**Kick-off: auto face tracking phone stand**

People who film or stream alone, such as teachers, cooks and small sellers, walk out of the picture because nobody turns the phone. We want a small desk stand that finds the user's face and turns the phone to follow it. It is a cheap consumer product, and we plan 100,000 a year.

What it must do:

- Follow a face all the way round, without limit, at 40°/s or more on a level desk.
- Work with any phone and any camera app, with nothing to install or pair.
- Hold phones from our reference handset (144 x 68 x 8 mm) up to 85 mm wide and 11 mm thick in a case. Rated payload is 500 g.
- Let the user set the phone upright or sideways, point either its front or its back camera at the person, and change its height by at least 45 mm. The phone must stay where it is put.
- Stand without tipping on a 5° slope with the full payload, at every setting.
- Take no more than a 105 mm circle on the desk, and weigh under 300 g without the phone.
- Track for 4 hours on a charge and recharge by USB-C. The electrical rating is 3.7 V, 3 W.
- Fit a camera tripod (1/4-20 UNC). A hand screwing it on can apply 1 N·m, which must not harm the drive.
- Carry a lamp or microphone on a standard accessory shoe (ISO 518).
- Work indoors, from 5 to 35 °C.

We make small consumer electronics. Parts have to leave their tools at final size, because we have no capacity for machining them afterwards. Assembly is by hand with simple presses and screwdrivers, so nothing may need skilled fitting.

---

**Loads that govern**

The payload weighs 0.5 x 9.8 = 5 N. The hard cases are a phone leaned back, a phone held off centre, and the 1 N·m of a hand on the tripod thread.

**Turning without limit**

1. *The stand has its own camera.* Using the phone's camera would need an app and a radio link, which the brief rules out. A 2 megapixel module sits in a ball at the body's front, which a finger aims 16° up or 10° down.

2. *The motor rides in the turning body and drives itself round a fixed hub.* A motor in the foot would make the foot more than 19 mm high, the height of the can, and a slip ring would then have to join motor and camera. Here everything electric turns together. The foot is 8.5 mm high and the body 56 mm across.

3. *The motor is a 24BYJ48 geared stepper, 64:1.* At 512 half steps of 0.088° a second it turns 45°/s.
   - Inertia of a 500 g phone, sideways and 42 mm off the axis: 0.5 x 0.042² + 0.5 x 0.144²/12 = 0.0017 kg·m².
   - Reaching 0.79 rad/s in 0.5 s takes about 3 mN·m, and drag adds 5. The motor keeps an estimated 20 mN·m at that speed.
   - The camera closes the loop, so there is no encoder.

4. *A 6802 ball bearing carries the body.* A sideways phone pushed 34 mm along the jaws has its centre 42 mm off the axis. It tips the body with 5 N x 42 mm = 0.21 N·m, which would otherwise go through the gearbox's output bush. Moulded ribs crush to grip both rings, so the seats need no machining.

5. *A flocked foam ring adds drag, so that the body does not coast through the gears' lash.* It touches the retainer over 171 mm². At up to 8 kPa, 0.3 friction and 12 mm radius that is about 5 mN·m.

**A hand on the tripod thread**

6. *The foot unscrews, and the same brass 1/4-20 nut takes a tripod.* The hand's 1 N·m is about 30 times the motor's 34 mN·m, so it must bypass the gears. A sprung button, held in by the thumb, pushes a tooth into one of twelve notches in the hub's rim. The force is 1 N·m / 19.8 mm = 51 N on the flat of the tooth's side, about 0.8 x 2.9 mm, or 22 MPa, about half of ABS's yield strength. The nut is hexagonal outside, 8 mm across flats and 7 mm long, because a round one could turn in the hub. Its six flats press the ABS with up to 1 N·m / (6 x 7 x 2.31²/3 mm³) = 13 MPa.

**Height and aim by hand**

7. *A flat slotted arm is clamped by a knob.* A telescopic tube would need two sliding pieces and a key against twisting. The arm is one piece, 21 x 6 mm, with 54 mm of travel.
   - The hinge stands 73 mm above the slot. With 29 mm there, a phone standing straight would meet the body after 14 mm. A pocket in the arm's back keeps this length from being a solid lump.
   - A guide with 12 mm of straight flank and 0.1 mm of play keeps it upright to half a degree.
   - The worst moment, from a phone off centre, is 0.24 N·m. Counting only the two edge rails of 1.6 x 5 mm beside the slot (13 mm³), that is 18 MPa. Doubled for notches it is 36 MPa, against about 100 for moist PA6-GF30.

8. *The tilt hinge holds by sprung friction.* A plain tight screw would lose its grip as the nylon washers creep. Four disc springs press with 238 N over 0.22 mm, so 0.02 mm of wear costs only about a tenth.
   - Friction: up to 238 N x 0.19 x (2.55 + 2.2) mm = 0.21 N·m, as one washer rubs on the smaller nut.
   - A phone 8 mm above the clamp's centre needs 5 N x 25.5 mm = 0.13 N·m.
   - A thumb screw with a urethane shoe adds about 0.1 N·m.
   - The hinge stops 30° back from upright, where two noses on the arm's fork meet the knuckle's disc. Further back, a phone could tip the stand.

9. *The clamp rolls on a spigot.* A 70 N wave spring gives an estimated 0.26 N·m, and a ball clicks in every 90°. A phone 8 mm off centre asks 0.04 N·m, and one 42 mm off centre 0.21 N·m. A 40 N spring, with 0.15 N·m, would let that one slip.

**Gripping any phone**

10. *Two sprung jaws run on steel rods.* A magnet would not suit every phone, and a screw clamp needs a second hand. Rods at different heights pass each other inside a 38 mm block, and both jaws are the same piece.
    - The jaws open from 63 to 95 mm.
    - Each has two springs of 0.65 N/mm. At 68 mm they are compressed 5.9 mm and give 7.7 N per jaw. At 0.5 friction two jaws hold 7.7 N against 5 N.
    - Each jaw's outer side has an ISO 518 shoe.

**Power and wiring**

11. *One 1,200 mAh cell supplies the stand.* It holds 4.4 Wh, and tracking takes an estimated 0.9 W. The peak draw is 0.53 A x 3.7 V = 2 W. On the cable, USB runs the stand and the cell only charges.

12. *The leads cannot be swapped.* The cell, link and motor plugs have three, five and six ways. The camera's ribbon plugs in under a 27 mm hatch in the shell's top.

**Making 100,000 a year**

- Housings, foot, hub, jaws and clamp: injection-moulded ABS, drafted for release. Hub and foot are moulded round their metal threads.
- Arm and knob: moulded PA6-GF30. Knuckle: PC-ABS. Retainer: acetal.
- Rods, thumb screw, foot stud and knob screw: cold headed, with rolled threads or knurls.
- Bearing clip and swivel keeper: stamped.
- Flat pads, drag ring and cell tape: die cut, self-adhesive.
- Light pipe, brake shoe and jaw pads: moulded in PC, TPU and EPDM. Tripod nut: turned brass. Camera window: laser-cut acrylic. Jaw, lock and detent springs: coiled wire. Boards: FR4.
- Bought: motor, bearing, cell, camera, connectors, disc and wave springs, standard screws and nuts.

Gates sit where their vestige touches nothing.

**Order of assembly**

1. Press the bearing into the bottom cover and screw on the retainer. Press in the hub with its drag ring, and push on the clip from above.
2. Fit lock button, spring, motor and port board.
3. Fit the frame with cell and main board, and plug in the leads.
4. Lower the shell with its nut, button and light pipe, and screw it down. Fit the camera ball through the hatch, plug in its ribbon, snap on the cap and press on the rear strip.
5. Build the clamp: swivel, rods with springs, detent, cover, jaws.
6. Put the thumb screw's nut, then the screw and its shoe, in the arm. Join the clamp to the arm, set the hinge friction and plug the screw's well.
7. Clamp on the arm, hold the lock in and screw on the foot.

For service, a fingernail lifts the cap. The ribbon and the two shell screws are under it. The arm and the rear strip have to come off before the shell can be lifted.

**Check against the brief**

- Endless turning at 40°/s: 45°/s by calculation; torque to be tested. It is endless only on the cell, since a charging cable plugs into the turning body and winds round it. Whether that will do is to be asked; the processor must at least count turns on the cable and stop in time.
- Any phone, no app: met.
- Phone sizes: met. An 11 mm case rides up the lips and needs about 2.5 mm more opening, 87.5 of 95 mm.
- Upright, sideways, either camera: met. For the rear camera the phone is turned round in the jaws, and the clamp hides part of its screen. Whether the back pad sets off the touch screen is to be tested.
- Height, 45 mm: met with the phone 8 mm above the clamp's centre. The arm moves 54 mm, and a phone standing straight would meet the body only after about 58 mm. A large phone of 170 mm has 58 - (170 - 144)/2 = 45 mm.
- Staying put with 500 g: met by calculation, with the thumb screw tight and the phone's centre up to 42 mm from the clamp's. Pushed down that far and leaned back, the phone asks 5 N x (24 x cos 30° + 42 x sin 30°) = 0.21 N·m of the tilt hinge. Its springs hold no more than that, and the thumb screw makes it 0.31. Turned sideways at that offset it asks 0.21 N·m of the roll joint, which holds 0.26. A sideways phone also sinks up to 5/(4 x 0.65) = 1.9 mm on the jaws' springs. The pads keep it from twisting with 2 x 7.7 N x 16.5 mm = 0.25 N·m. The knob holds the arm's 6 N with 15 N of clamping, at 0.2 friction on two faces, which a light turn gives. The 0.26 and 0.31 rest on guessed friction, so both joints' hold is to be tested.
- 5° slope with 500 g: met by calculation only with the phone's centre up to 42 mm from the clamp's.
   - The tilt hinge lies 27 mm behind the axis, and the foot's pad ends at 46.5 mm. Turned over backward, the phone's centre would hang 27 + 24 = 51 mm out, and I estimate that the stand would tip at 3°. Pushed up 34 mm in the jaws and leaned back, it would hang up to 75 mm out and tip the stand even on a level table: 0.5 x 75/0.765 = 49 mm, outside the pad.
   - So the tilt stops 30° back from upright, where an upright phone pushed up 34 mm hangs 27 - 24 x cos 30° + 42 x sin 30° = 27 mm out. Turned sideways at that offset it hangs 42 mm to the side and 27 - 24 x cos 30° = 6 mm back, which is the harder case.
   - I put the stand's own centre 78 mm high and 5 mm back. With the sideways phone the common centre is 0.5 x 42/0.765 = 27 mm to the side and (0.5 x 6 + 0.265 x 5)/0.765 = 6 mm back, together 28 mm, and 175 mm high. The slope adds 175 x tan 5° = 15 mm, which makes 43 mm, or 44 mm with the clamp between two clicks.
   - The margin to 46.5 mm is small and rests on my estimate, so the stand's centre has to be measured and this tested as well. A phone gripped nearer its end can tip the stand, which misses "every setting". The leaflet in the box says to grip it near the middle; unless the buyer agrees to that, the foot has to be wider, within 105 mm, or heavier.
- Base: 95 mm, met.
- Mass: about 265 g estimated, to be weighed.
- 4 hours: 4.4/0.9 = 4.9 h, to be tested. Charging by USB-C: met only with the arm raised, since it covers the socket in the lowest 13 mm of its travel. The socket has to move, unless the buyer accepts this.
- 3 W rating: met, 2 W at most from the cell.
- Tripod and 1 N·m: missed when the lock is forgotten. The lock carries it once its tooth is in a notch, and the nut's flats keep it from turning in the hub; its grip against being pulled out is to be tested. The screw can pull with 1 N·m / (0.2 x 6.35 mm) = 790 N, which smooth flats hardly resist, so the nut needs a groove or collar. Until the tooth drops in, the hub can turn up to 30° against the gears, and a user who forgets the lock loads them fully. Between shaft and hub a coupling has to slip, above the motor's 34 mN·m and below what the gears bear, which is to be tested. Its form and its slipping torque have to be worked out from that.
- ISO 518 shoe: met, two of them. With the phone upright they face sideways. A lamp's weight is to be asked, as no sum here counts it.
- 5 to 35 °C: missed by estimate for charging in use, otherwise to be tested. The shell has no vents and I expect 13 K inside. The cell's thermistor guards charging, which is allowed from 0 to 45 °C. In use at 35 °C the cell would reach 48 °C and not charge, so the shell needs vents.
- No machining after the tools: met.
- No skilled fitting: to be tested, since the hinge friction has to be set on each stand. A gauge for it has to be worked out.
- Cheap: not costed, which has to be done before release.

**Open points, not yet in the model that follows**

- Coupling: this holds up its release.
- Tripod nut: its groove or collar.
- Shell: its vents.
- USB-C socket and foot: the socket's move and a wider or heavier foot, unless the buyer accepts them as they are.

design.py (build123d, millimetres) builds the pieces and their assembly, and ends with product, the parts list, where each made piece names the folder of its shop programs. Its other words: bodies: what moves as one, the first standing still; joins: how the copies of a body hold; joints: a tree, each at 0 in the pose drawn; after: joints that move first; holds_by: the pair that keeps a setting, or hand, or load; stops: copies that meet at the end of a range; followers: pushed along until they touch; springs: their two ends; cables: drawn only; order: each copy with the way it comes from, and how far; show: about six seconds of the product at work; comes_out: pulls right out; prop: only held or worked on; yearly: how many are made in a year; spec: the ratings, loads, sizes and flows of such a product; drives: what moves each axis; tools: tool points with their payload. Part 1 of 3:

FILE: design.py
"""Face tracking phone stand: a geared stepper turns the body, with its arm and phone clamp, round a fixed foot."""

from functools import cache
from math import copysign, cos, radians, sin, sqrt, tan

from build123d import *


# Pieces of foot and body are drawn about the pan axis, with z = 0 on the table.
DRAFT, FINE, SHUT_OFF = 1.0, 0.6, 3  # degrees: on walls, on ribs and bores, and on the edges of windows where the mould's halves shut on each other
GATE_ROOM = 0.6  # left free over a gate, whose vestige stands up to 0.5 proud
PILOT, CLEAR, BOSS, WELL = 1.6, 2.3, 4.6, 4.3  # for 2 mm thread-forming screws
BIG_PILOT, BIG_BOSS = 2.3, 6.0  # for 2.9 mm ones
SCREW_L, PORT_SCREW_L, MOTOR_SCREW_L, SWIVEL_SCREW_L = 6, 5, 6.5, 8
PAD_T, PAD_CORNER = 1.0, 1

# Foot: on a 5 degree slope it keeps a 500 g phone up, with the phone's centre up to 42 mm from the clamp's
FOOT_R, FOOT_H, SOLE_Z, RIM_Z = 47.5, 8.5, 0.5, 2.2
OPENING_IN, OPENING_OUT, OPENING_Z, OPENING_EDGE, SPOKE_W, SPOKES = 20, 34, 6.8, 0.7, 10, 3
FOOT_WALL, FOOT_RIB, FOOT_DRAFT, FOOT_PAD_D, FOOT_PAD_BORE = 3.5, 2, 2, 93, 85
TRIPOD_D, TRIPOD_PITCH = 6.35, 1.27  # 1/4-20 UNC, ISO 1222
STUD_Z, STUD_L, STUD_AF, STUD_HEAD, STUD_BOSS = 5.6, 9.3, 10, 3, 17
TRIPOD_NUT_D, TRIPOD_NUT_L = 8, 7

# Pan joint
HUB_R, HUB_FLOOR, SKIRT_Z = 20.3, 10.7, 19.3
HUB_FILLET = 1.1  # half the floor's thickness
BEARING_BORE, BEARING_D, BEARING_W, BEARING_Z = 15, 24, 5, 14.8  # 6802
CRUSH_RIBS, CRUSH_W, SEAT_GRIP, SEAT_RELIEF = 6, 1.6, 0.14, 0.1  # the moulded seats grip by drafted ribs that crush, by 0.14 on the diameter at their roots and 0.05 at their tips
BEARING_TOP = BEARING_Z + BEARING_W
HUB_SCREWS, HUB_SCREW_R, CLIP_WAY_R = 3, 15.6, 10.9
POST_Z, SOCKET_Z, RETAINER_T = 22.5, 16.5, 1.6
DRAG_BORE, DRAG_D, DRAG_T = 18, 26, 3.5
CLIP_D, CLIP_BORE, CLIP_T, CLIP_TEETH, CLIP_GAP = 20.4, 14.4, 0.38, 12, (1.2, 3.3)
MOTOR_Z, CAN_D, CAN_H, CAN_Y, EAR_X, EAR_T = 27, 24, 19, 7.5, 15.5, 0.8  # 24BYJ48
SHAFT_D, SHAFT_AF, SHAFT_L, SHAFT_FLAT, MOTOR_PILOT = 5, 3, 10, 6, 9

# Spindle lock at the front: held in with the thumb, it keeps the hub still while the foot or a tripod is screwed on or off, and spares the gears
LOCK_W, LOCK_H, LOCK_BACK, LOCK_FACE, LOCK_TRAVEL, LOCK_PLAY = 9, 3.8, 10, 30.3, 2, 0.2
LOCK_POST, LOCK_SPRING_L = (11.4, 12.7), 8.1
TOOTH_W, TOOTH_T, TOOTH_Y, TOOTH_Z, LOCK_NOTCHES = 4, 3, 20.9, 16.4, 12
LOCK_SPRING = dict(wire=0.3, outer=3, active_coils=7, free_length=11)

# Body
LIP_Z, CEILING_Z, FLOOR_Z, SEAM_Z, GROOVE = 10.3, 19.8, 21.8, 22, 0.4
BODY_R, WAIST_R, WAIST_Z, CROWN_R, CROWN_Z, WALL = 28.1, 27.4, 50, 22.8, 98, 2.5
TOP_Z, TOP_SLOPE, TOP_EDGE = 90, 15, 1.5
CAP_D, CAP_Y, CAP_T, DECK_T = 42.2, 1, 1.6, 2.5
CAP_HOOK_X, CAP_HOOK_Y, CAP_HOOK_W, CATCH_Z, BARB, CATCH_RAMP, NAIL_W, NAIL_FLAT = 17, 0, 5.4, 81, 0.55, 50, 7, 1.1
HATCH_W, HATCH_Y, CAP_LEDGE = 27, -1.2, 0.9  # lets the camera ball in, and fingers to its ribbon's socket
STRIP_W, STRIP_RIBS, RIB_PITCH, RIB_W, RIB_H = 19.6, 13, 1.5, 0.9, 0.3
PORT_Z, PINHOLE_Z, PINHOLE_D = 28.4, 33.2, 1.3
USB_W, USB_H, USB_L, USB_MOUTH = 8.9, 3.2, 6.8, -27.7  # USB Type-C receptacle; a plug goes home 0.45 short of its mouth
KEY_W, NOTCH_W, NOTCH_Z = 25, 16.6, 35.6
STRIP_PEGS, STRIP_PEG_D, STRIP_PEG_AF = [(0, 41), (0, 60), (-6.7, 81.5), (6.7, 81.5)], 2.6, 2.55  # six-sided pegs in round holes
FRAME_Y, FRAME_T, FRAME_Z, FRAME_FOOT_X, FRAME_FOOT_T = -5.8, 2, 26, 19.3, 2
FRAME_POST_X, FRAME_TOP, WELL_Z = 13, 82.5, 84
CELL_W, CELL_T, CELL_H, CELL_Z, TAPE_T, CRADLE_T = 30.5, 10.3, 42, 34.3, 0.5, 1.5  # 103040 with its protection board
CELL_TAPE = (24, 32)
CELL_Y = FRAME_Y - FRAME_T / 2 - TAPE_T

# Boards
BOARD_W, BOARD_H, BOARD_T, BOARD_Y, BOARD_Z, BOARD_SCREW_X = 42, 32, 1.2, 3, 63.5, 14.5
BOARD_TAB_W, BOARD_TAB_H = 21, 4  # lifts the ribbon's socket up to the hatch
BOARD_RESTS = [(-8, 49.5), (8, 49.5), (0, 75)]
PORT_T, PORT_W, PORT_FRONT, PORT_BACK, TONGUE_W, TONGUE_Y = 1.0, 33, -9.4, -20, 11, -26.48
PORT_BOARD_Z = PORT_Z - USB_H / 2 - PORT_T
PORT_SCREW_X, PORT_SCREW_Y, PORT_REST, LINK_X, LINK_Y, LINK_PITCH = 13.2, -13.5, (11.6, -19), 8.6, -14.6, 2
LED_D, LED_L, LED_Y, LED_TIP, LED_PITCH = 3, 5.2, -17.7, -26.5, 2.54  # the charge lamp
PIN_PITCH, SOCKET_T, SOCKET_H, PLUG_H = 1.25, 3.2, 4.2, 5.7  # PicoBlade
MOTOR_SOCKET, CELL_SOCKET, LINK_SOCKET = (14.1, -12.8), (-14.6, -8.5), (-15.6, -12.8)  # on the main board
PLUG_PINS = {"Motor": 6, "Cell": 3, "Link": 5}  # no two are alike, so that none can be swapped; the motor's five wires leave its last way empty
RIBBON_SOCKET, RIBBON_SOCKET_SIZE = (0, 17.5), (16.5, 4.4, 2)
RIBBON_W, TAIL_T, TAIL_L, TAIL_IN = 12.5, 0.3, 4.5, 3
SWITCH_W, SWITCH_H, SWITCH_L, STEM_D, SWITCH_TRAVEL = 6, 3.6, 18, 3.5, 0.25

# Front of the body
BUTTON_Z, BUTTON_D, BUTTON_T, BUTTON_Y, BUTTON_FLANGE, BUTTON_PLAY = 52, 8.2, 3.46, 27.8, 10.6, 0.35
LAMP_Z, PIPE_D, PIPE_HEAD, PIPE_Y, PIPE_L = 60, 2.2, 3, 27, 20.3
EYE_Y, EYE_Z, EYE_R, EYE_W, EYE_FRONT, EYE_BACK, EYE_HOLE = 17.3, 71, 9, 14.8, 8.1, 3, 14.8
TRUNNION_D, FORK_X, FORK_T, EYE_ENTRY = 3, 8.2, 1.7, 7.2
NUB_X, NUB_W, NUB_H, NUB_Y = 5, 1.5, 3.4, 10
CAMERA_W, CAMERA_Y, CAMERA_BASE, BARREL_D, BARREL_L, WINDOW_D, WINDOW_T = 8.5, 1.2, 2.8, 6.6, 2, 6.8, 1
AIM_RANGE, TAB_T, TAB_R = (-10, 16), 1.4, 11.3

# Arm: drawn from the knob's axis on its front face, which leans with the body's back
KNOB_Y, KNOB_Z, ARM_LEAN = -28.4, 83, 2
ARM_W, ARM_T, TRAVEL, SLOT_W, SLOT_CORNER, RECESS_W, RECESS_DEPTH = 21, 6, 54, 9, 3.5, 17, 3
GUIDE_W, GUIDE_PLAY, GUIDE_ENDS, GUIDE_DEPTH, GUIDE_DRAFT = 17.6, 0.1, (-5.4, 7.8), 1, 5
KEY_DEPTH = ARM_T - RECESS_DEPTH - GATE_ROOM
SEAT_R, SEAT_Y, STRIP_BACK = 10, 1.5, 6.1
OVAL_W, OVAL_L, OVAL_Z, OVAL_DEPTH, ARM_EDGE = 11.5, 16.6, 115.5, 6.45, 0.4
CORE_Z, CORE_L = 84.9, 40  # the pocket in the arm's back, between slot and oval
PEEP_W, PEEP_H, PEEP_X, PEEP_DEPTH = 3.3, 1.8, 3.55, 1
HINGE_Y, HINGE_Z, HINGE_R, FORK_W, HINGE_GAP, NECK_FLARE = -3.5, 131.2, 4.5, 8.6, 0.15, 2
HINGE_SCREW_L, HINGE_SEAT_X, HINGE_HEAD_T, HINGE_BORE, HINGE_WELL, FORK_PLAY, WASHER_T = 18, 6, 1.65, 3.2, 6.2, 0.25, 0.5
HINGE_SOCKET_AF, SHOULDER_W, SHOULDER_Z = 5.8, 4.4, 6.3
NOSE_X, NOSE_W, NOSE_H = 6.5, 3.2, 8.5  # the fork's noses, which end the tilt backward
DISC_SPRING_D, DISC_PACK_H = 6, 1.28  # 238 N on the two friction washers give 0.23 N m; the rated load asks 0.13 near the clamp's centre and 0.21 at 42 mm from it
WHEEL_D, WHEEL_L, WHEEL_EDGE, WHEEL_CONE = 7.6, 6, 1, 0.4
BRAKE_D, BRAKE_PITCH, BRAKE_L, BRAKE_HOLE = 2.5, 0.45, 12.6, 2.7  # the thumb screw presses a shoe on the knuckle's barrel
BRAKE_Z, BRAKE_NUT_AF, BRAKE_NUT_T, LEDGE_T = 120.8, 5, 2, 1.1  # ISO 4032 M2.5, on a ledge in the oval's top
BRAKE_SHOE_D, BRAKE_SHOE_T = 3.3, 1.4
KNOB_D, KNOB_T, BAR_W, BAR_H, BAR_EDGE = 16.4, 4, 4.4, 6.1, 1
BAR_L = RECESS_W - 2 * GATE_ROOM - 0.1  # the grip bar's ends are flat, so that the gate on one of them clears the arm's recess
KNOB_SCREW_D, KNOB_PITCH, KNOB_SCREW_L, KNOB_SCREW_Z, KNOB_HEAD_AF, KNOB_HEAD_T = 4, 0.7, 17, 1.6, 6.5, 1.4
HINGE_PLUG_D = 6.6
NUT_AF, NUT_T = 7, 3.2  # ISO 4032 M4

# Head: drawn from the hinge's axis, with y along the roll axis
TILT, TILT_STOP = 12, 30  # degrees back from upright, as drawn and at the stop
DISC_D, DISC_Y, SWIVEL_Y, SWIVEL_D = 20, 5.5, 7.7, 27
BLOCK_W, BLOCK_H, BLOCK_Y, ROD_Y, FACE_Y, BLOCK_WALL = 38, 36.4, 9.2, 13.5, 19.2, 2
SPIGOT_D, WAVE_Y, WAVE_GAP, KEEPER_D, KEEPER_T, KEEPER_BORE, KEEPER_SLOT = 6.2, 9.9, 0.5, 12, 0.91, 3.1, (6.9, 1.55)
KEEPER_Y = WAVE_Y + WAVE_GAP
DETENT_R, DETENT_BALL, DETENT_DEPTH, DETENT_SEAT, DETENTS = 8.3, 2, 0.3, 15.5, 4
DETENT_SPRING = dict(wire=0.25, outer=1.9, active_coils=11, free_length=10)
CLAMP_SCREW_X, CLAMP_SCREW_Z, CLAMP_BOSS_Y, CLAMP_HEAD_Y = 13.4, 3.2, 15.8, 17.2
ROD_D, ROD_LANES = 2, (14, -9)
ROD_HEAD_D, ROD_HEAD_T, ROD_GRIP, ROD_PLAY, LANE_WALL, ROD_EYE_W, ROD_EYE_H = 4, 0.9, 6.2, 0.2, 1.2, 4.4, 2.2
JAW_SPRING = dict(wire=0.45, outer=3.2, active_coils=30, free_length=36.5)
JAW_X, JAW_Y, JAW_W, JAW_CORNER, JAW_L, SHOE_L, LIP_Y = 32.3, 10.5, 11.2, 8, 24, 21.6, 17.9
SHOE_W, SHOE_H, SHOE_GAP, SHOE_LIP = 18.7, 2.1, 12.6, 1.5  # accessory shoe, ISO 518
SHOE_STOP = 19.5  # the grooves under its lips end here
JAW_PAD_L, BACK_PAD = 33, (33, 31)
JAW_SLOT_W, JAW_SLOTS = 1.2, [(0, 19.8, 5.6), (3.7, 19.8, 5.6), (7.4, 19.8, 5.6), (11.4, 22, 8), (14.6, 21.6, 6.8)]  # coring: z, front end, floor
PHONE_W, PHONE_H, PHONE_T, PHONE_Z = 68, 144, 8, 8
GRIP_MIN, GRIP_MAX, LIP_RAMP, LIP_RISE = 63, 95, 3.6, 1.6
JAW_IN, JAW_OUT = (PHONE_W - GRIP_MIN) / 2, (GRIP_MAX - PHONE_W) / 2
GRIP_X = PHONE_W / 2 + PAD_T - 0.1 - JAW_X  # the pad is squeezed by 0.1
ROD_END = JAW_IN + BLOCK_WALL - BLOCK_W / 2
ROD_L = JAW_X + ROD_GRIP - ROD_END
JAW_SPRING_L = BLOCK_W / 2 - BLOCK_WALL - ROD_END - ROD_HEAD_T
BRAKE_TIP = HINGE_Z - HINGE_R - BRAKE_SHOE_T
HINGE_HEAD_X = HINGE_SEAT_X + WASHER_T + DISC_PACK_H
LOCK_SPRING_Z = FLOOR_Z + LOCK_SPRING["outer"] / 2
DETENT_Y = SWIVEL_Y + DETENT_BALL / 2 - DETENT_DEPTH
DETENT_SPRING_Y = DETENT_Y + sqrt((DETENT_BALL / 2) ** 2 - (DETENT_SPRING["outer"] / 2 - DETENT_SPRING["wire"]) ** 2)

UP, DOWN, FRONT, BACK, RIGHT, LEFT = (0, 0, 1), (0, 0, -1), (0, 1, 0), (0, -1, 0), (1, 0, 0), (-1, 0, 0)
SIDES = (1, -1)
CUT = Mode.SUBTRACT
BASE = (Align.CENTER, Align.CENTER, Align.MIN)
TOP = Plane((0, 0, TOP_Z), x_dir=RIGHT, z_dir=(0, sin(radians(TOP_SLOPE)), cos(radians(TOP_SLOPE))))
ARM = Pos(0, KNOB_Y, KNOB_Z) * Rot(-ARM_LEAN, 0, 0)
HEAD = ARM * Pos(0, HINGE_Y, HINGE_Z) * Rot(ARM_LEAN + TILT, 0, 0)
EYE = Pos(0, EYE_Y, EYE_Z)


def facing(at, way):
    """The plane through a point that looks along an axis."""
    return Plane(at, x_dir={UP: RIGHT, BACK: RIGHT, DOWN: LEFT, FRONT: LEFT, RIGHT: FRONT, LEFT: BACK}[way], z_dir=way)


def arm_plane(y):
    """A plane parallel to the arm's front face, looking forward."""
    return Plane(ARM * facing((0, y, 0), FRONT).location)


def around(radius, count, start=0):
    return [(radius * cos(a), radius * sin(a)) for a in (radians(start + 360 * k / count) for k in range(count))]


def oblong(w, h, corner=0, at=(0, 0)):
    with BuildSketch() as sketch:
        with Locations(at):
            if 2 * corner == min(w, h):
                SlotOverall(max(w, h), min(w, h), rotation=0 if w > h else 90)
            elif corner:
                RectangleRounded(w, h, corner)
            else:
                Rectangle(w, h)
    return sketch.sketch


def hexagon(across_flats, turn=0):
    with BuildSketch() as sketch:
        RegularPolygon(across_flats / 2, 6, major_radius=False, rotation=turn)
    return sketch.sketch


def double_d(d, across_flats):
    with BuildSketch() as sketch:
        Circle(d / 2)
        Rectangle(across_flats, 2 * d, mode=Mode.INTERSECT)
    return sketch.sketch


def outline(*points):
    with BuildSketch() as sketch:
        with BuildLine():
            Polyline(*points, close=True)
        make_face()
    return sketch.sketch


def drafted(sketch, plane, length, angle=FINE, mode=Mode.ADD):
    """Extrudes a sketch from a plane, narrowing by the draft angle."""
    with BuildPart() as prism:
        extrude(sketch, amount=length, dir=UP)
    solids = [s.draft(s.faces().filter_by(Plane.XY, reverse=True), Plane.XY, angle) if angle else s for s in prism.solids()]
    add([plane.location * s for s in solids], mode=mode)


def rib(at, way, w, h, length, angle=FINE, corner=0, mode=Mode.ADD):
    """A rib, or a pocket if it is cut."""
    drafted(oblong(w, h, corner), facing(at, way), length, angle, mode)


def peg(at, way, d, length, angle=FINE, mode=Mode.ADD):
    """A round boss, or a hole if it is cut."""
    with Locations(facing(at, way)):
        if angle:
            Cone(d / 2, d / 2 - length * tan(radians(angle)), length, align=BASE, mode=mode)
        else:
            Cylinder(d / 2, length, align=BASE, mode=mode)


def pilot_hole(at, way, d, depth):
    """The hole for a thread-forming screw, with its lead-in."""
    peg(at, way, d + 0.05, depth, FINE, CUT)
    peg(at, way, d + 0.6, 0.35, 45, CUT)


def turned(*points, mode=Mode.ADD):
    """Revolves an (r, z) profile about z."""
    revolve(Plane.XZ * outline(*points), axis=Axis.Z, mode=mode)


def hook(catch, length, width):
    """A snap hook whose catch is ramped, so that a fingernail frees it. The ramp starts in the plane: the barb stands out along x, and the tip leads along z."""
    crest = BARB / tan(radians(CATCH_RAMP))
    with BuildPart() as arm:
        side = outline((-1.25, -length), (0, -length), (0, 0), (BARB, crest), (BARB, crest + 0.3), (-0.15, crest + 2), (-1.05, crest + 2))
        drafted(side, Plane.XZ.offset(-width), 2 * width, 0)
        rib((0, 0, -length), UP, 5, width, length + 3, mode=Mode.INTERSECT)
    return catch.location * arm.part


def sectors(inner, outer, width, count, start=0):
    """What evenly spaced bars of that width cut out of a ring."""
    with BuildSketch() as sketch:
        Circle(outer)
        Circle(inner, mode=CUT)
        with PolarLocations(outer, count, start_angle=start):
            Rectangle(2 * (outer - inner) + 2, width, mode=Mode.INTERSECT)
    return sketch.sketch


def blank_d(d, pitch):
    """A shank's diameter before its thread is rolled."""
    return d - 0.65 * pitch


def rolled_shank(d, pitch, root, tip):
    """A shank along z, threaded from its tip to one and a half pitches short of its root."""
    step, blank = pitch if tip > root else -pitch, blank_d(d, pitch) / 2
    turned((0, root), (blank, root), (blank, root + 1.5 * step), (d / 2, root + 1.5 * step), (d / 2, tip - 0.6 * step), (d / 2 - 0.6 * pitch, tip), (0, tip))


# ---------------------------------------------------------------- foot and pan joint


def foot_openings(grown=0):
    with BuildSketch() as sketch:
        Circle(OPENING_OUT + grown)
        Circle(OPENING_IN - grown, mode=CUT)
        with PolarLocations(FOOT_R / 2, SPOKES, start_angle=-90):
            Rectangle(FOOT_R, SPOKE_W - 2 * grown, mode=CUT)
        fillet(sketch.vertices(), 3 + grown)
    return sketch.sketch


def foot_dome(lowered, rim):
    with BuildSketch(Plane.XZ) as sketch:
        with BuildLine():
            Polyline((HUB_R, FOOT_H - lowered), (0, FOOT_H - lowered), (0, SOLE_Z), (rim[0] + 0.1, SOLE_Z), rim)
            ThreePointArc(rim, (OPENING_OUT, OPENING_Z - lowered), (HUB_R, FOOT_H - lowered))
        make_face()
        if not lowered:
            fillet(sketch.vertices().sort_by(Axis.X)[-2], 0.9)
    return sketch.sketch


def make_foot():
    with BuildPart() as hollow:  # the ribbed underside
        revolve(foot_dome(FOOT_WALL, (FOOT_PAD_BORE / 2 - 1.3, 4.65 - FOOT_WALL)), axis=Axis.Z)
        drafted(foot_openings(FOOT_RIB), facing((0, 0, FOOT_H), DOWN), FOOT_H, FOOT_DRAFT, CUT)
        for k in range(2 * SPOKES):
            drafted(oblong(FOOT_RIB + 0.2, FOOT_R, at=(0, -FOOT_R / 2)).rotate(Axis.Z, 180 * k / SPOKES), facing((0, 0, FOOT_H), DOWN), FOOT_H, FOOT_DRAFT, CUT)
        peg((0, 0, FOOT_H), DOWN, STUD_BOSS, FOOT_H - 1, FOOT_DRAFT, CUT)
    with BuildPart() as foot:
        revolve(foot_dome(0, (FOOT_R - 0.1, RIM_Z)), axis=Axis.Z)
        drafted(foot_openings(), facing((0, 0, FOOT_H + 0.5), DOWN), FOOT_H + 1, FOOT_DRAFT, CUT)
        fillet([edge for edge in foot.edges(Select.NEW) if edge.bounding_box().min.Z > RIM_Z], OPENING_EDGE)
        add(hollow.part, mode=CUT)
        add(make_washer(FOOT_PAD_BORE - 0.5, FOOT_PAD_D + 0.5, PAD_T), mode=CUT)
        peg((0, 0, 0), UP, 5, STUD_Z - STUD_HEAD, FOOT_DRAFT, CUT)  # left by the pin that carries the stud in the mould
        add(Pos(0, 0, STUD_Z) * make_foot_stud(), mode=CUT)
    return foot.part


def make_foot_stud():
    with BuildPart() as stud:
        extrude(hexagon(STUD_AF), amount=-STUD_HEAD)
        rolled_shank(TRIPOD_D, TRIPOD_PITCH, 0, STUD_L)
    return stud.part


def make_foot_pad():
    return make_washer(FOOT_PAD_BORE, FOOT_PAD_D, PAD_T)


def make_tripod_nut():
    with BuildPart() as nut:
        extrude(hexagon(TRIPOD_NUT_D), amount=TRIPOD_NUT_L)  # its flats keep it from turning in the hub
        chamfer(nut.faces().sort_by(Axis.Z)[-1].edges(), 0.3)
        Hole(TRIPOD_D / 2)
    return nut.part


def make_hub():
    post, crest = BEARING_BORE / 2 - SEAT_RELIEF, (SHAFT_AF - SEAT_GRIP) / 2
    with BuildPart() as hub:
        turned((0, FOOT_H), (HUB_R - 0.3, FOOT_H), (HUB_R, FOOT_H + 0.3), (HUB_R - 0.1, SKIRT_Z - 0.3), (HUB_R - 0.4, SKIRT_Z), (HUB_R - 1.7, SKIRT_Z), (HUB_R - 1.8, HUB_FLOOR),
               (post + 0.04, HUB_FLOOR), (post - 0.08, POST_Z - 0.5), (post - 0.55, POST_Z), (5.6, POST_Z), (5.5, SOCKET_Z), (4.3, SOCKET_Z), (4.2, POST_Z), (0, POST_Z))
        fillet(hub.edges().filter_by(GeomType.CIRCLE).filter_by_position(Axis.Z, HUB_FLOOR - 0.1, HUB_FLOOR + 0.1), HUB_FILLET)  # the roots of rim and post
        add(Pos(0, 0, FOOT_H) * make_tripod_nut(), mode=CUT)
        peg((0, 0, FOOT_H), UP, TRIPOD_D, TRIPOD_NUT_L, 0, CUT)
        # Shoulders and crush ribs for the bearing's inner ring, and notches for the lock
        drafted(sectors(post - 1, post + 1.4, CRUSH_W + 1.4, CRUSH_RIBS), Plane.XY.offset(HUB_FLOOR), BEARING_Z - HUB_FLOOR)
        drafted(sectors(post - 1, (BEARING_BORE + SEAT_GRIP) / 2, CRUSH_W, CRUSH_RIBS), Plane.XY.offset(BEARING_Z), BEARING_W - 0.4)
        drafted(sectors(HUB_R - 2.4, HUB_R + 1, TOOTH_W + 3 * LOCK_PLAY, LOCK_NOTCHES), facing((0, 0, SKIRT_Z), DOWN), SKIRT_Z - TOOTH_Z + 0.4, DRAFT, CUT)
        # The motor's shaft is pressed between four ribs, two on each flat
        drafted(double_d(SHAFT_D + 0.35, SHAFT_AF + 0.35), facing((0, 0, POST_Z), DOWN), POST_Z - SOCKET_Z, mode=CUT)
        chamfer(hub.faces().filter_by(Plane.XY).group_by(Axis.Z)[-1].sort_by_distance((0, 0, POST_Z))[0].inner_wires()[0].edges(), 0.4)
        for side in SIDES:
            ramp = outline(*((side * x, z) for x, z in ((crest, SOCKET_Z), (crest + 0.05, POST_Z - 1.1), (crest + 0.35, POST_Z - 0.4), (crest + 0.6, POST_Z - 0.4), (crest + 0.6, SOCKET_Z))))
            for y in (-1.9, 0.8):
                drafted(ramp, Plane.XZ.offset(y), 1.1, 0)
    return hub.part


def make_drag_ring():
    return make_washer(DRAG_BORE, DRAG_D, DRAG_T)


def make_retainer():
    """Drawn from the face that bears on the outer ring. Its collar goes round the bearing's seat and between the cover's bosses, which centre and clock it."""
    collar = BEARING_D / 2 + 2.3
    with BuildPart() as ring:
        turned((collar, 0), (collar + 0.05, 1), (collar + 0.4, 1.5), (collar + 1.3, 1.5), (collar + 1.4, 0))
        for x, y in around(HUB_SCREW_R, HUB_SCREWS, 90):
            peg((x, y, 1.5), DOWN, BOSS + 0.9, 1.5, 12, CUT)
        with BuildSketch():
            Circle(HUB_SCREW_R + 2.4)
            Circle(BEARING_D / 2 - 1.3, mode=CUT)
            with Locations(around(HUB_SCREW_R, HUB_SCREWS, 90)):
                Circle(CLEAR / 2, mode=CUT)
        extrude(amount=-RETAINER_T)
    return ring.part


def make_bearing_clip():
    """A push-on ring whose teeth bite the hub's post."""
    with BuildPart() as clip:
        with BuildSketch():
            Circle(CLIP_D / 2)
            Circle(CLIP_BORE / 2, mode=CUT)
            with PolarLocations(CLIP_BORE / 2, CLIP_TEETH):
                SlotOverall(CLIP_GAP[1], CLIP_GAP[0], mode=CUT)
        extrude(amount=CLIP_T)
    return clip.part


@cache
def tooth_slot():
    """The way of the lock's tooth through the cover's floor and skirt; the tooth stops on the floor's lower edge."""
    back = TOOTH_Y - LOCK_TRAVEL - (FLOOR_Z - CEILING_Z) * (tan(radians(SHUT_OFF)) - tan(radians(FINE)))
    front = TOOTH_Y + TOOTH_T + 2 * LOCK_PLAY
    with BuildPart() as slot:
        rib((0, (back + front) / 2, FLOOR_Z), DOWN, TOOTH_W + 4 * LOCK_PLAY, front - back, FLOOR_Z - TOOTH_Z + 0.3, SHUT_OFF)
    return slot.part


def make_bottom_cover():
    seat, skirt = BEARING_D / 2 + SEAT_RELIEF, HUB_R + 0.5
    with BuildPart() as cover:
        with BuildSketch(Plane.XZ):
            with BuildLine():
                bowl = ThreePointArc((skirt + 0.8, LIP_Z), (26.2, 14), (BODY_R - 0.05, 19.5))
                Polyline(bowl @ 1, (BODY_R, SEAM_Z - GROOVE), (BODY_R - GROOVE, SEAM_Z - GROOVE), (BODY_R - GROOVE, SEAM_Z),
                         (26.75, SEAM_Z), (26.7, SEAM_Z + 1.6), (26.4, SEAM_Z + 2), (25.75, SEAM_Z + 2), (25.65, 18.5), (24.2, 14.8), (skirt + 1.9, 14.8), (skirt + 1.8, FLOOR_Z),
                         (CLIP_WAY_R + 0.05, FLOOR_Z), (CLIP_WAY_R, CEILING_Z), (seat, CEILING_Z), (seat + 0.05, BEARING_Z + 0.5), (seat + 0.55, BEARING_Z),
                         (seat + 1.95, BEARING_Z), (seat + 2, CEILING_Z), (skirt - 0.15, CEILING_Z), (skirt, LIP_Z), bowl @ 0)
            make_face()
        revolve(axis=Axis.Z)
        drafted(sectors((BEARING_D - SEAT_GRIP) / 2, seat + 1, CRUSH_W, CRUSH_RIBS), facing((0, 0, CEILING_Z), DOWN), BEARING_W - 0.6)  # grip the outer ring
        for x, y in around(HUB_SCREW_R, HUB_SCREWS, 90):
            peg((x, y, CEILING_Z), DOWN, BOSS, BEARING_W)
            pilot_hole((x, y, BEARING_Z), UP, PILOT, 5.2)
        rib((0, -BODY_R + 2.5, SEAM_Z), UP, KEY_W, 7, 3, 0, mode=CUT)  # the gap in the lip clocks the shell
        for side in SIDES:
            for x, y, d, top, hole, depth in ((EAR_X, CAN_Y, BIG_BOSS, MOTOR_Z, BIG_PILOT, 6.2), (FRAME_FOOT_X, FRAME_Y, BOSS, FRAME_Z, PILOT, 5),
                                              (PORT_SCREW_X, PORT_SCREW_Y, BOSS, PORT_BOARD_Z, PILOT, 4.7)):
                peg((side * x, y, FLOOR_Z), UP, d, top - FLOOR_Z)
                pilot_hole((side * x, y, top), DOWN, hole, depth)
            rib((side * PORT_REST[0], PORT_REST[1], BEARING_Z), UP, 2.2, 1.7, PORT_BOARD_Z - BEARING_Z)  # bears the port board
            rib((side * (LOCK_W / 2 + LOCK_PLAY + 0.7), CAN_Y + 7.5, FLOOR_Z), UP, 1.4, 8, MOTOR_Z - FLOOR_Z)  # guides the lock and bears the motor's can
        # The seat of the lock's spring, and the lock's ways
        rib((0, sum(LOCK_POST) / 2, FLOOR_Z), UP, LOCK_SPRING["outer"], LOCK_POST[1] - LOCK_POST[0], LOCK_H)
        rib((0, BODY_R - 1, FLOOR_Z), UP, LOCK_W + 2 * LOCK_PLAY, 5, 3, -DRAFT, mode=CUT)
        add(tooth_slot(), mode=CUT)
    return cover.part


def make_lock_button():
    """It slides on the cover's floor, under the motor's can; the cover's post stands in its window, seats its spring and keeps it in."""
    window = (LOCK_POST[0], LOCK_POST[1] + LOCK_SPRING_L)
    with BuildPart() as lock:
        rib((0, (LOCK_BACK + LOCK_FACE) / 2, FLOOR_Z), UP, LOCK_W, LOCK_FACE - LOCK_BACK, LOCK_H, corner=1.5)
        rib((0, LOCK_BACK + 5.5, FLOOR_Z + LOCK_H), UP, LOCK_W - 0.6, 8, MOTOR_Z - LOCK_PLAY - FLOOR_Z - LOCK_H, corner=1)
        rib((0, sum(window) / 2, FLOOR_Z), UP, LOCK_SPRING["outer"] + 2 * LOCK_PLAY, window[1] - window[0], MOTOR_Z - FLOOR_Z, -FINE, mode=CUT)
        rib((0, window[1] + 3, FLOOR_Z + LOCK_H), DOWN, LOCK_W - 3.6, 3, LOCK_H - 1.8, DRAFT, 0.6, CUT)  # coring
        rib((0, TOOTH_Y + TOOTH_T / 2, FLOOR_Z), DOWN, TOOTH_W, TOOTH_T, FLOOR_Z - TOOTH_Z, corner=0.5)
    return lock.part


def make_lock_spring():
    return make_washer(LOCK_SPRING["outer"] - 2 * LOCK_SPRING["wire"], LOCK_SPRING["outer"], LOCK_SPRING_L)


# ---------------------------------------------------------------- body


@cache
def skin(inset=0):
    """The body's outer shape above the seam, or the same made smaller."""
    with BuildPart() as body:
        with BuildSketch(Plane.XZ):
            with BuildLine():
                side = Line((BODY_R - inset, SEAM_Z), (WAIST_R - inset, WAIST_Z))
                TangentArc(side @ 1, (CROWN_R - inset, CROWN_Z), tangent=side % 1)
                Polyline((CROWN_R - inset, CROWN_Z), (0, CROWN_Z), (0, SEAM_Z), side @ 0)
            make_face()
        revolve(axis=Axis.Z)
    return body.part


@cache
def shell_room():
    """The shell's inside before bosses and ribs, with the rebate for the cover's lip."""
    with BuildPart() as rebate:
        peg((0, 0, SEAM_Z), UP, 53.8, 2.1, DRAFT)
        rib((0, -BODY_R + 3, SEAM_Z), UP, KEY_W - 0.4, 10, 3, 0, mode=CUT)
    with BuildPart() as room:
        add(skin(WALL))
        split(bisect_by=TOP.offset(-CAP_T - DECK_T), keep=Keep.BOTTOM)
        split(bisect_by=arm_plane(STRIP_BACK + WALL), keep=Keep.TOP)
        add(rebate.part)
    return room.part


def cap_disc(d, top, bottom):
    with BuildPart() as disc:
        peg((0, CAP_Y, CROWN_Z + 1), DOWN, d + 0.2, 20)
        split(bisect_by=TOP.offset(top), keep=Keep.BOTTOM)
        split(bisect_by=TOP.offset(bottom), keep=Keep.TOP)
    return disc.part


@cache
def shell_top_cuts():
    """Recess for the cap with a scoop for a fingernail, slots for its hooks, screw wells, the hatch, and the forks for the camera ball."""
    seat = TRUNNION_D / 2 + 0.1
    back, front, land = EYE_Y - EYE_ENTRY - 2.2, EYE_Y + seat - 0.1, EYE_Y - TAB_R * sin(radians(AIM_RANGE[0]))
    with BuildPart() as forks:
        for side in SIDES:
            rib((side * (FORK_X + FORK_T / 2), (back + front) / 2, EYE_Z - seat), UP, FORK_T + 0.1, front - back, TOP_Z - EYE_Z, -SHUT_OFF)
        fillet(forks.edges().filter_by(Axis.X).group_by(Axis.Z)[0].group_by(Axis.Y)[-1], seat)
        peg((0, CAP_Y, CROWN_Z + 1), DOWN, CAP_D + 0.5, CROWN_Z - EYE_Z + 3, mode=Mode.INTERSECT)  # keeps them inside the cap's recess
    with BuildPart() as scoop:
        rib((-CAP_D / 2, CAP_HOOK_Y, TOP_Z + 2), DOWN, 5, NAIL_W, 8)
        add(cap_disc(CAP_D + 0.3, 0, -CAP_T - 1), mode=Mode.INTERSECT)
    with BuildPart() as hatch:
        rib((0, HATCH_Y + CAP_D / 2, TOP_Z + 2), DOWN, HATCH_W, CAP_D, 16, corner=2)
        add(cap_disc(CAP_D - 2 * CAP_LEDGE + 0.3, 0, -CAP_T - DECK_T), mode=Mode.INTERSECT)
        rib((0, land + 4.1, TOP_Z + 2), DOWN, 6, 8, 16, -FINE, mode=CUT)  # leaves the land that ends the camera's aim downward
    with BuildPart() as cuts:
        add([cap_disc(CAP_D + 0.3, 1, -CAP_T), scoop.part, hatch.part, forks.part])
        for side in SIDES:
            peg((side * FRAME_POST_X, FRAME_Y, TOP_Z + 2), DOWN, WELL + 0.2, TOP_Z + 2 - WELL_Z)
            peg((side * FRAME_POST_X, FRAME_Y, WELL_Z), DOWN, CLEAR, WELL_Z - FRAME_TOP, 0)
            rib((side * (CAP_HOOK_X - 0.85), CAP_HOOK_Y, CATCH_Z), UP, 1.8, CAP_HOOK_W + 0.1, TOP_Z - CATCH_Z, -SHUT_OFF)
    return cuts.part


def seat_outline(grown=0):
    """The arm's seat on the strip: round, with shoulders behind the arm that carry the guide's corners."""
    with BuildSketch() as sketch:
        with Locations((0, KNOB_Z)):
            Circle(SEAT_R + grown)
        add(oblong(GUIDE_W + 1.5 + 2 * grown, GUIDE_ENDS[1] - GUIDE_ENDS[0] + 1.6 + 2 * grown, 1.2 + grown, (0, KNOB_Z + sum(GUIDE_ENDS) / 2)))
    return sketch.sketch


@cache
def lock_notch():
    """Lets the lock's button through the shell's rim."""
    with BuildPart() as notch:
        rib((0, BODY_R - 1, SEAM_Z), UP, LOCK_W + 3.5 * LOCK_PLAY, 6, FLOOR_Z + LOCK_H + LOCK_PLAY - SEAM_Z, SHUT_OFF)
    return notch.part


def strip_outline(grown=0):
    with BuildSketch() as sketch:
        add(oblong(STRIP_W + 2 * grown, KNOB_Z - SEAM_Z, at=(0, (KNOB_Z + SEAM_Z) / 2)))
        add(seat_outline(grown))
    return sketch.sketch


@cache
def shell_rear_cuts():
    """Bed of the strip, notch for the port, and holes for the strip's pegs and the knob's screw."""
    with BuildPart() as cuts:
        drafted(strip_outline(0.1), facing((0, 0, 0), BACK), 2 * BODY_R, 0)
        split(bisect_by=arm_plane(STRIP_BACK), keep=Keep.BOTTOM)
        rib((0, -BODY_R, (SEAM_Z + NOTCH_Z) / 2), FRONT, NOTCH_W, NOTCH_Z - SEAM_Z, 7, 0)
        for x, z in STRIP_PEGS:
            peg((x, -BODY_R, z), FRONT, STRIP_PEG_D, 8.5, 0)
        peg((0, -BODY_R, KNOB_Z - 0.25), FRONT, KNOB_SCREW_D + 0.6, 8.5, 0)
    return cuts.part


@cache
def shell_front_cuts():
    """Holes for the camera ball, the light pipe and the button."""
    with BuildPart() as cuts:
        peg((0, BODY_R + 4, EYE_Z), BACK, EYE_HOLE, 10.5, 0)
        peg((0, BODY_R + 4, LAMP_Z), BACK, PIPE_D + 0.15, 9, 0)
        peg((0, BODY_R + 4, LAMP_Z), BACK, PIPE_HEAD + 0.2, BODY_R + 4 - PIPE_Y + 0.8, 0)
        peg((0, BODY_R + 4, BUTTON_Z), BACK, BUTTON_D + 0.5, 9)
    return cuts.part


def make_shell():
    nut_y = (ARM * Pos(0, STRIP_BACK + WALL + NUT_T, NUT_AF / 2)).position.Y + 0.15
    with BuildPart() as fittings:
        for side in SIDES:
            peg((side * FRAME_POST_X, FRAME_Y, TOP_Z + 1), DOWN, 7.6, TOP_Z + 1 - FRAME_TOP + 0.8)
            peg((side * FRAME_POST_X, FRAME_Y, FRAME_TOP - 0.8), UP, BOSS + 0.5, 0.8, 12, CUT)
            rib((side * (CAP_HOOK_X + 0.8), CAP_HOOK_Y, TOP_Z), DOWN, 1.8, CAP_HOOK_W + 2, TOP_Z - CATCH_Z)
            rib((side * (FORK_X + FORK_T / 2), EYE_Y + 0.5, EYE_Z + 14), DOWN, FORK_T + 0.3, 2 * EYE_ENTRY + 4.4, 18.5)
        rib((0, 26, BUTTON_Z + 14), DOWN, BUTTON_FLANGE + 1.4, 3.5, 21)  # a flat seat for the button's flange
        rib((0, nut_y - 2, KNOB_Z + 10), DOWN, NUT_AF + 3.4, 7, 14.5)  # the nut's cage
        rib((0, nut_y - 3, KNOB_Z - 4.5), UP, NUT_AF + 0.04, 6, 8.2, mode=CUT)
        rib((0, nut_y - 3, KNOB_Z - 4.5), UP, KNOB_SCREW_D + 0.6, 12, 8.2, mode=CUT)
        for side in SIDES:
            rib((side * 2.1, nut_y - 3, KNOB_Z + 3.7), UP, 2.6, 5.8, 7, mode=CUT)
    with BuildPart() as hollow:
        add(shell_room())
        add(fittings.part, mode=CUT)
    with BuildPart() as shell:
        add(skin())
        split(bisect_by=TOP, keep=Keep.BOTTOM)
        fillet(shell.faces().sort_by(Axis.Z)[-1].edges(), TOP_EDGE)
        for cuts in (hollow.part, shell_top_cuts(), shell_rear_cuts(), shell_front_cuts(), lock_notch()):
            add(cuts, mode=CUT)
    return shell.part


def make_top_cap():
    seat = TRUNNION_D / 2 + 0.1
    with BuildPart() as cap:
        for side in SIDES:  # fingers close the camera's forks, hooks hold the cap
            rib((side * (FORK_X + FORK_T / 2), EYE_Y - 1.4, TOP_Z - 2), DOWN, FORK_T + 0.1, 6, TOP_Z - 2 - EYE_Z + seat - 0.15)
            add(hook(Plane((side * CAP_HOOK_X, CAP_HOOK_Y, CATCH_Z + 0.05), x_dir=(side, 0, 0), z_dir=DOWN), TOP_Z - CATCH_Z, CAP_HOOK_W))
        aim = radians(AIM_RANGE[1])  # a rib ends the camera's aim upward
        rib((0, EYE_Y - TAB_T * cos(aim) - TAB_R * sin(aim) - 0.65, TOP_Z - 2), DOWN, 6, 1.4, TOP_Z - 2 - EYE_Z - TAB_R + 1.6)
        drafted(oblong(8, 8, seat, (EYE_Y - seat + 4, EYE_Z + seat - 4)), facing((-CAP_D / 2, 0, 0), RIGHT), CAP_D, 0, CUT)
        split(bisect_by=TOP.offset(-CAP_T / 2), keep=Keep.BOTTOM)
        add(cap_disc(CAP_D, 0, -CAP_T))
        split(bisect_by=Plane((NAIL_FLAT - CAP_D / 2, 0, TOP_Z), z_dir=(1, 0, tan(radians(FINE)))), keep=Keep.TOP)  # a flat lets a fingernail under the cap, and takes the gate
    return cap.part


@cache
def strip_pockets():
    """The coring of the strip's back."""
    with BuildPart() as pocket:
        for z0, z1 in ((SEAM_Z - 1, NOTCH_Z + 2), (NOTCH_Z + 3.2, 52), (53.2, KNOB_Z - SEAT_R - 1.5)):
            drafted(oblong(NOTCH_W - 0.2, z1 - z0, at=(0, (z0 + z1) / 2)), facing((0, -15, 0), BACK), 20, 0)
        add(skin(1.6), mode=Mode.INTERSECT)
        peg((0, -21, KNOB_Z), BACK, 2 * SEAT_R - 3.8, 4.5, DRAFT)
        rib((0, -21, KNOB_Z + 2), BACK, GUIDE_W - 3.6, 8.4, 5.8, DRAFT, 3)
        peg((0, -27, KNOB_Z), FRONT, 8.6, 7, DRAFT, CUT)
        tongue = [(x + copysign(0.15, x), y - 0.15) for x, y in port_board_corners() if y < PORT_BACK]
        drafted(outline(*tongue), Plane.XY.offset(PORT_BOARD_Z - 0.25), PORT_T + 0.5, 0)
        peg((0, LED_TIP + 0.5, PINHOLE_Z), BACK, LED_D + 1.2, 1.1, 50)  # the lamp's dome nests behind the pinhole
    return pocket.part


def make_rear_strip():
    behind = facing((0, -15, 0), BACK)
    with BuildPart() as ribs:
        with BuildSketch() as lines:
            with Locations((0, (KNOB_Z + SEAM_Z) / 2)), GridLocations(RIB_PITCH, 0, STRIP_RIBS, 1):
                Rectangle(RIB_W, KNOB_Z - SEAM_Z)
        drafted(lines.sketch, behind, 20, 0)
        add(skin(-RIB_H / 2), mode=Mode.INTERSECT)
    with BuildPart() as seat:
        drafted(seat_outline(0.02), facing((0, -21, 0), BACK), 9, DRAFT)
        split(bisect_by=arm_plane(SEAT_Y), keep=Keep.TOP)
        land = Plane(ARM * facing((0, SEAT_Y, 0), BACK).location)
        flare = 2 * SEAT_Y * tan(radians(GUIDE_DRAFT))
        guide = oblong(GUIDE_W - GUIDE_PLAY + flare, GUIDE_ENDS[1] - GUIDE_ENDS[0] + flare, 0.6, (0, sum(GUIDE_ENDS) / 2))
        drafted(guide, land, GUIDE_DEPTH + SEAT_Y, GUIDE_DRAFT)  # keeps the arm upright between its rails to half a degree
        drafted(oblong(SLOT_W - 0.25, SLOT_W - 0.1, SLOT_CORNER), land.offset(GUIDE_DEPTH + SEAT_Y), KEY_DEPTH - GUIDE_DEPTH, 3)  # the key that meets the slot's ends; the gate lies on it, under the knob
    with BuildPart() as strip:
        drafted(oblong(STRIP_W, KNOB_Z - SEAM_Z, at=(0, (KNOB_Z + SEAM_Z) / 2)), behind, 20, 0)
        add(skin(RIB_H / 2), mode=Mode.INTERSECT)
        add([ribs.part, seat.part])
        split(bisect_by=arm_plane(STRIP_BACK), keep=Keep.BOTTOM)
        add(strip_pockets(), mode=CUT)
        for x, z in STRIP_PEGS:  # their corners crush in the shell's holes; the knob's screw clamps the strip as well
            drafted(hexagon(STRIP_PEG_AF), facing((x, -26.8 if x else -26.3, z), FRONT), 6.2 if x else 5)
        peg((0, -33, KNOB_Z), FRONT, KNOB_SCREW_D + 0.8, 12, mode=CUT)
        rib((0, -30, PORT_Z), FRONT, USB_W + 0.5, USB_H + 0.4, 5, DRAFT, (USB_H + 0.4) / 2, CUT)
        peg((0, -30, PINHOLE_Z), FRONT, PINHOLE_D, 5, 0, CUT)
    return strip.part


def make_frame():
    half, back, front = CELL_W / 2 + 0.3 + CRADLE_T, FRAME_Y - FRAME_T / 2, FRAME_Y + FRAME_T / 2
    low, high = CELL_Z - 0.2 - CRADLE_T, CELL_Z + CELL_H + 0.4 + CRADLE_T
    with BuildPart() as frame:
        for way in (FRONT, BACK):
            rib((0, FRAME_Y, (high + FRAME_Z) / 2), way, 2 * half + 0.1, high - FRAME_Z, FRAME_T / 2, DRAFT)
        rib((0, back, FRAME_Z), FRONT, 20, 2 * (low - 1 - FRAME_Z), FRAME_T, 0, 2, CUT)  # clears the motor's collar
        for z in (low + CRADLE_T / 2, high - CRADLE_T / 2):
            rib((0, back, z), BACK, 16, CRADLE_T, 8)
        rib((0, FRAME_Y, (high - CRADLE_T + KNOB_Z - 4.6) / 2), BACK, 2.2, KNOB_Z - 4.6 - high + CRADLE_T, 13.6)  # shuts the knob's nut in its cage
        for side in SIDES:
            rib((side * (half - CRADLE_T / 2), back, (low + high) / 2), BACK, CRADLE_T, high - low - 6, 7)
            rib((side * (half - CRADLE_T / 2), front, (FRAME_Z + high) / 2), FRONT, CRADLE_T, high - FRAME_Z - 1, 2.8)
            for way in (FRONT, BACK):
                rib((side * (FRAME_FOOT_X - 0.7), FRAME_Y, FRAME_Z + FRAME_FOOT_T / 2), way, 6.6, FRAME_FOOT_T, 3)
            peg((side * FRAME_FOOT_X, FRAME_Y, FRAME_Z), UP, CLEAR, FRAME_FOOT_T, 0, CUT)
            peg((side * FRAME_POST_X, FRAME_Y, high - CRADLE_T), UP, BOSS, FRAME_TOP - high + CRADLE_T, 0)
            pilot_hole((side * FRAME_POST_X, FRAME_Y, FRAME_TOP), DOWN, PILOT, 5)
            peg((side * BOARD_SCREW_X, back, BOARD_Z), FRONT, BOSS + 0.1, BOARD_Y - back)
            pilot_hole((side * BOARD_SCREW_X, BOARD_Y, BOARD_Z), BACK, PILOT, 8)
        for x, z in BOARD_RESTS:
            peg((x, front, z), FRONT, 2.4, BOARD_Y - front)
    return frame.part


def make_cell_tape():
    with BuildPart() as tape:
        extrude(oblong(*CELL_TAPE, PAD_CORNER), amount=TAPE_T)
    return tape.part


def make_main_board():
    with BuildPart() as board:
        with BuildSketch() as plan:
            Rectangle(BOARD_W, BOARD_H)
            add(oblong(BOARD_TAB_W, 2 * BOARD_TAB_H, at=(0, BOARD_H / 2)))
            fillet(plan.vertices(), 1.5)
        extrude(amount=BOARD_T)
        with GridLocations(2 * BOARD_SCREW_X, 0, 2, 1):
            Hole(1.1)
    return board.part


def port_board_corners():
    half = [(PORT_W / 2, PORT_FRONT), (PORT_W / 2, PORT_BACK + 3), (PORT_W / 2 - 3, PORT_BACK), (TONGUE_W / 2 + 0.6, PORT_BACK), (TONGUE_W / 2, PORT_BACK - 0.6),
            (TONGUE_W / 2, TONGUE_Y + 0.7), (TONGUE_W / 2 - 0.7, TONGUE_Y)]
    return [(-x, y) for x, y in half] + half[::-1]


def make_port_board():
    with BuildPart() as board:
        drafted(outline(*port_board_corners()), Plane.XY, PORT_T, 0)
        with Locations((0, PORT_SCREW_Y)), GridLocations(2 * PORT_SCREW_X, 0, 2, 1):
            Hole(1.1)
    return board.part


def make_button():
    """Drawn from its face, with z outward. Its flange keeps it in the shell, so that the two lift off together."""
    back, rim = BOARD_Y + BOARD_T + SWITCH_L + BUTTON_PLAY - BUTTON_Y, BUTTON_FLANGE / 2
    with BuildPart() as button:
        turned((0, 0), (BUTTON_D / 2 - 0.55, 0), (BUTTON_D / 2 - 0.05, -0.5), (BUTTON_D / 2, -BUTTON_T), (rim, -BUTTON_T), (rim, -BUTTON_T - 0.9), (rim - 1.4, back),
               (2.65, back), (2.55, -1.8), (1.35, -1.8), (1.25, back), (0, back))
    return button.part


def make_light_pipe():
    with BuildPart() as pipe:
        turned((0, 0), (PIPE_HEAD / 2, 0), (PIPE_HEAD / 2, -0.8), (PIPE_D / 2, -0.8), (PIPE_D / 2, -3), (PIPE_D / 2 - 0.1, -3.4), (PIPE_D / 2 - 0.1, -PIPE_L), (0, -PIPE_L))
    return pipe.part

def make_camera_ball():
    """Drawn from its pivot, looking along y."""
    with BuildPart() as ball:
        Sphere(EYE_R, rotation=(90, 0, 90))
        with BuildSketch():
            add(outline((-EYE_W / 2, -EYE_BACK), (EYE_W / 2, -EYE_BACK), (EYE_W / 2, 2.6), (EYE_W / 2 - 0.2, EYE_FRONT), (0.2 - EYE_W / 2, EYE_FRONT), (-EYE_W / 2, 2.6)))
        extrude(amount=EYE_R + 1, both=True, mode=Mode.INTERSECT)
        for side, way in zip(SIDES, (RIGHT, LEFT)):
            peg((side * (EYE_W / 2 - 0.5), 0, 0), way, TRUNNION_D, FORK_X + FORK_T - EYE_W / 2 + 0.5, 0)
            rib((side * NUB_X, EYE_FRONT - 2, 0), FRONT, NUB_W, NUB_H, NUB_Y - EYE_FRONT + 2, 2, 0.6)  # stands out of the shell, for the finger that aims the lens
        rib((0, 0, TAB_R - 1.6), BACK, 4, 3.2, TAB_T, 0)  # the tab that meets the stops
        rib((0, -EYE_BACK, 0), FRONT, 11.2, 13, EYE_BACK + CAMERA_Y - 0.5, 3, 3.4, CUT)
        rib((0, 0, 0), FRONT, CAMERA_W + 0.3, CAMERA_W + 0.3, CAMERA_Y + CAMERA_BASE, mode=CUT)
        peg((0, 0, 0), FRONT, BARREL_D + 0.4, CAMERA_Y + CAMERA_BASE + BARREL_L + 0.1, mode=CUT)
        peg((0, EYE_FRONT, 0), BACK, WINDOW_D + 0.1, WINDOW_T, 0, CUT)
        peg((0, EYE_FRONT, 0), BACK, 4.4, 3, 0, CUT)
    return ball.part


def make_camera_window():
    with BuildPart() as window:
        Cylinder(WINDOW_D / 2, WINDOW_T, align=BASE)
    return window.part


# ---------------------------------------------------------------- arm


def arm_outline():
    with BuildSketch() as sketch:
        add(oblong(ARM_W, HINGE_Z + 2 * ARM_W, ARM_W / 2, (0, (HINGE_Z + ARM_W) / 2)))
    return sketch.sketch


@cache
def arm_pins():
    """Hole and well for the hinge screw and its springs, and the socket, flat up and with round corners, in which its nut slides up to the knuckle."""
    with BuildSketch() as socket:
        add(hexagon(HINGE_SOCKET_AF))
        fillet(socket.vertices(), 0.5)
    with BuildPart() as pins:
        peg((ARM_W, HINGE_Y, HINGE_Z), LEFT, HINGE_BORE, ARM_W, 0)
        peg((ARM_W, HINGE_Y, HINGE_Z), LEFT, HINGE_WELL, ARM_W - HINGE_SEAT_X, 0)
        drafted(socket.sketch, facing((-ARM_W / 2 - 1, HINGE_Y, HINGE_Z), RIGHT), (ARM_W - FORK_W) / 2 + 1)
    return pins.part


@cache
def brake_pin():
    """Pocket for the brake's shoe, and the thumb screw's way up to it."""
    with BuildPart() as pin:
        peg((0, HINGE_Y, BRAKE_TIP - 0.3), UP, BRAKE_SHOE_D + 0.2, HINGE_Z - BRAKE_TIP, 0)
        peg((0, HINGE_Y, OVAL_Z + OVAL_L / 2), UP, BRAKE_HOLE, HINGE_R, 0)
    return pin.part


@cache
def arm_rear_cuts():
    ledge = BRAKE_Z - LEDGE_T
    with BuildPart() as cuts:
        rib((0, -ARM_T, OVAL_Z), FRONT, OVAL_W, OVAL_L, OVAL_DEPTH, DRAFT, OVAL_W / 2)
        fillet(cuts.faces().sort_by(Axis.Y)[-1].edges(), 1.6)
        rib((0, 1, ledge + 4), BACK, OVAL_W + 2, 8, ARM_T, mode=CUT)  # the shelf that holds the thumb screw's nut
        rib((0, -ARM_T, BRAKE_Z + BRAKE_NUT_T / 2 + 0.05), FRONT, BRAKE_NUT_AF - 0.04, BRAKE_NUT_T + 0.1, ARM_T + HINGE_Y + 0.58 * BRAKE_NUT_AF, 0)
        drafted(oblong(BRAKE_HOLE, 2 * BRAKE_HOLE, BRAKE_HOLE / 2, (0, HINGE_Y - BRAKE_HOLE / 2)), Plane.XY.offset(OVAL_Z), OVAL_L / 2, 0)
        rib((0, -ARM_T, CORE_Z), FRONT, RECESS_W, CORE_L, RECESS_DEPTH, DRAFT, RECESS_W / 2)  # coring
        for w, length, z in ((OVAL_W, OVAL_L, OVAL_Z), (RECESS_W, CORE_L, CORE_Z), (RECESS_W, TRAVEL + RECESS_W, TRAVEL / 2)):  # their edges are broken
            rib((0, -ARM_T, z), FRONT, w + 2 * ARM_EDGE, length + 2 * ARM_EDGE, ARM_EDGE + 0.1, 45, w / 2 + ARM_EDGE)
        rib((0, -ARM_T, TRAVEL / 2), FRONT, RECESS_W, TRAVEL + RECESS_W, RECESS_DEPTH, DRAFT, RECESS_W / 2)
        rib((0, RECESS_DEPTH - ARM_T, TRAVEL / 2), FRONT, SLOT_W + 0.05, TRAVEL + SLOT_W + 0.05, ARM_T - RECESS_DEPTH, FINE, SLOT_CORNER)
        for side in SIDES:
            rib((side * PEEP_X, -ARM_T, HINGE_Z - HINGE_R - HINGE_GAP - PEEP_H / 2 + 0.25), FRONT, PEEP_W, PEEP_H + 0.5, PEEP_DEPTH, DRAFT)
    return cuts.part


def make_arm():
    bridge = HINGE_Z - HINGE_R - HINGE_GAP
    with BuildPart() as bar:
        drafted(arm_outline(), facing((0, HINGE_Y, 0), BACK), ARM_T + HINGE_Y, DRAFT)
        fillet(bar.faces().sort_by(Axis.Y)[0].edges(), 0.5)
        drafted(arm_outline(), facing((0, HINGE_Y, 0), FRONT), -HINGE_Y, DRAFT)
        split(bisect_by=Plane.XY.offset(HINGE_Z), keep=Keep.BOTTOM)
    with BuildPart() as blank:
        for way in (FRONT, BACK):
            drafted(arm_outline(), facing((0, HINGE_Y, 0), way), HINGE_R + 1, DRAFT)
        peg((-ARM_W, HINGE_Y, HINGE_Z), RIGHT, 2 * HINGE_R, 2 * ARM_W, 0, Mode.INTERSECT)
    lean = radians(TILT_STOP + ARM_LEAN)
    with BuildPart() as noses:  # they end the tilt backward, flat on the knuckle's disc
        for side in SIDES:
            for way, reach in ((FRONT, -HINGE_Y), (BACK, ARM_T + HINGE_Y)):
                rib((side * NOSE_X, HINGE_Y, HINGE_Z + NOSE_H - 3), way, NOSE_W, 6, reach, DRAFT)
        split(bisect_by=Plane((0, HINGE_Y, HINGE_Z), x_dir=RIGHT, z_dir=(0, cos(lean), sin(lean))).offset(DISC_Y), keep=Keep.BOTTOM)
    with BuildPart() as arm:
        add([bar.part, blank.part, noses.part])
        for y, way in ((HINGE_Y - 5, FRONT), (HINGE_Y + 5, BACK)):
            fork = oblong(FORK_W + FORK_PLAY + 0.1, 12, at=(FORK_PLAY / 2 * way[1], bridge + 5.95))
            drafted(fork, facing((0, y, 0), way), 5, mode=CUT)
        rib((0, 0, OVAL_Z), FRONT, OVAL_W + 1.6, OVAL_L + 1.6, OVAL_DEPTH - ARM_T + 0.9, 15, OVAL_W / 2 + 0.8)  # closes the oval
        add([arm_rear_cuts(), arm_pins(), brake_pin()], mode=CUT)
        end = TRAVEL + GUIDE_ENDS[1] + 0.3
        rib((0, 0, (end - ARM_W) / 2), BACK, GUIDE_W, end + ARM_W, GUIDE_DEPTH, GUIDE_DRAFT, mode=CUT)  # the channel for the strip's guide
        for side in SIDES:  # coring
            for x, z, d in ((7.7, CORE_Z - CORE_L / 2 - 0.4, 2.6), (7.7, OVAL_Z - 7, 2.6), (8, OVAL_Z + 4.8, 2.2), (7, OVAL_Z + 8.6, 2.8)):
                peg((side * x, 0, z), BACK, d, 4, DRAFT, CUT)
    return arm.part
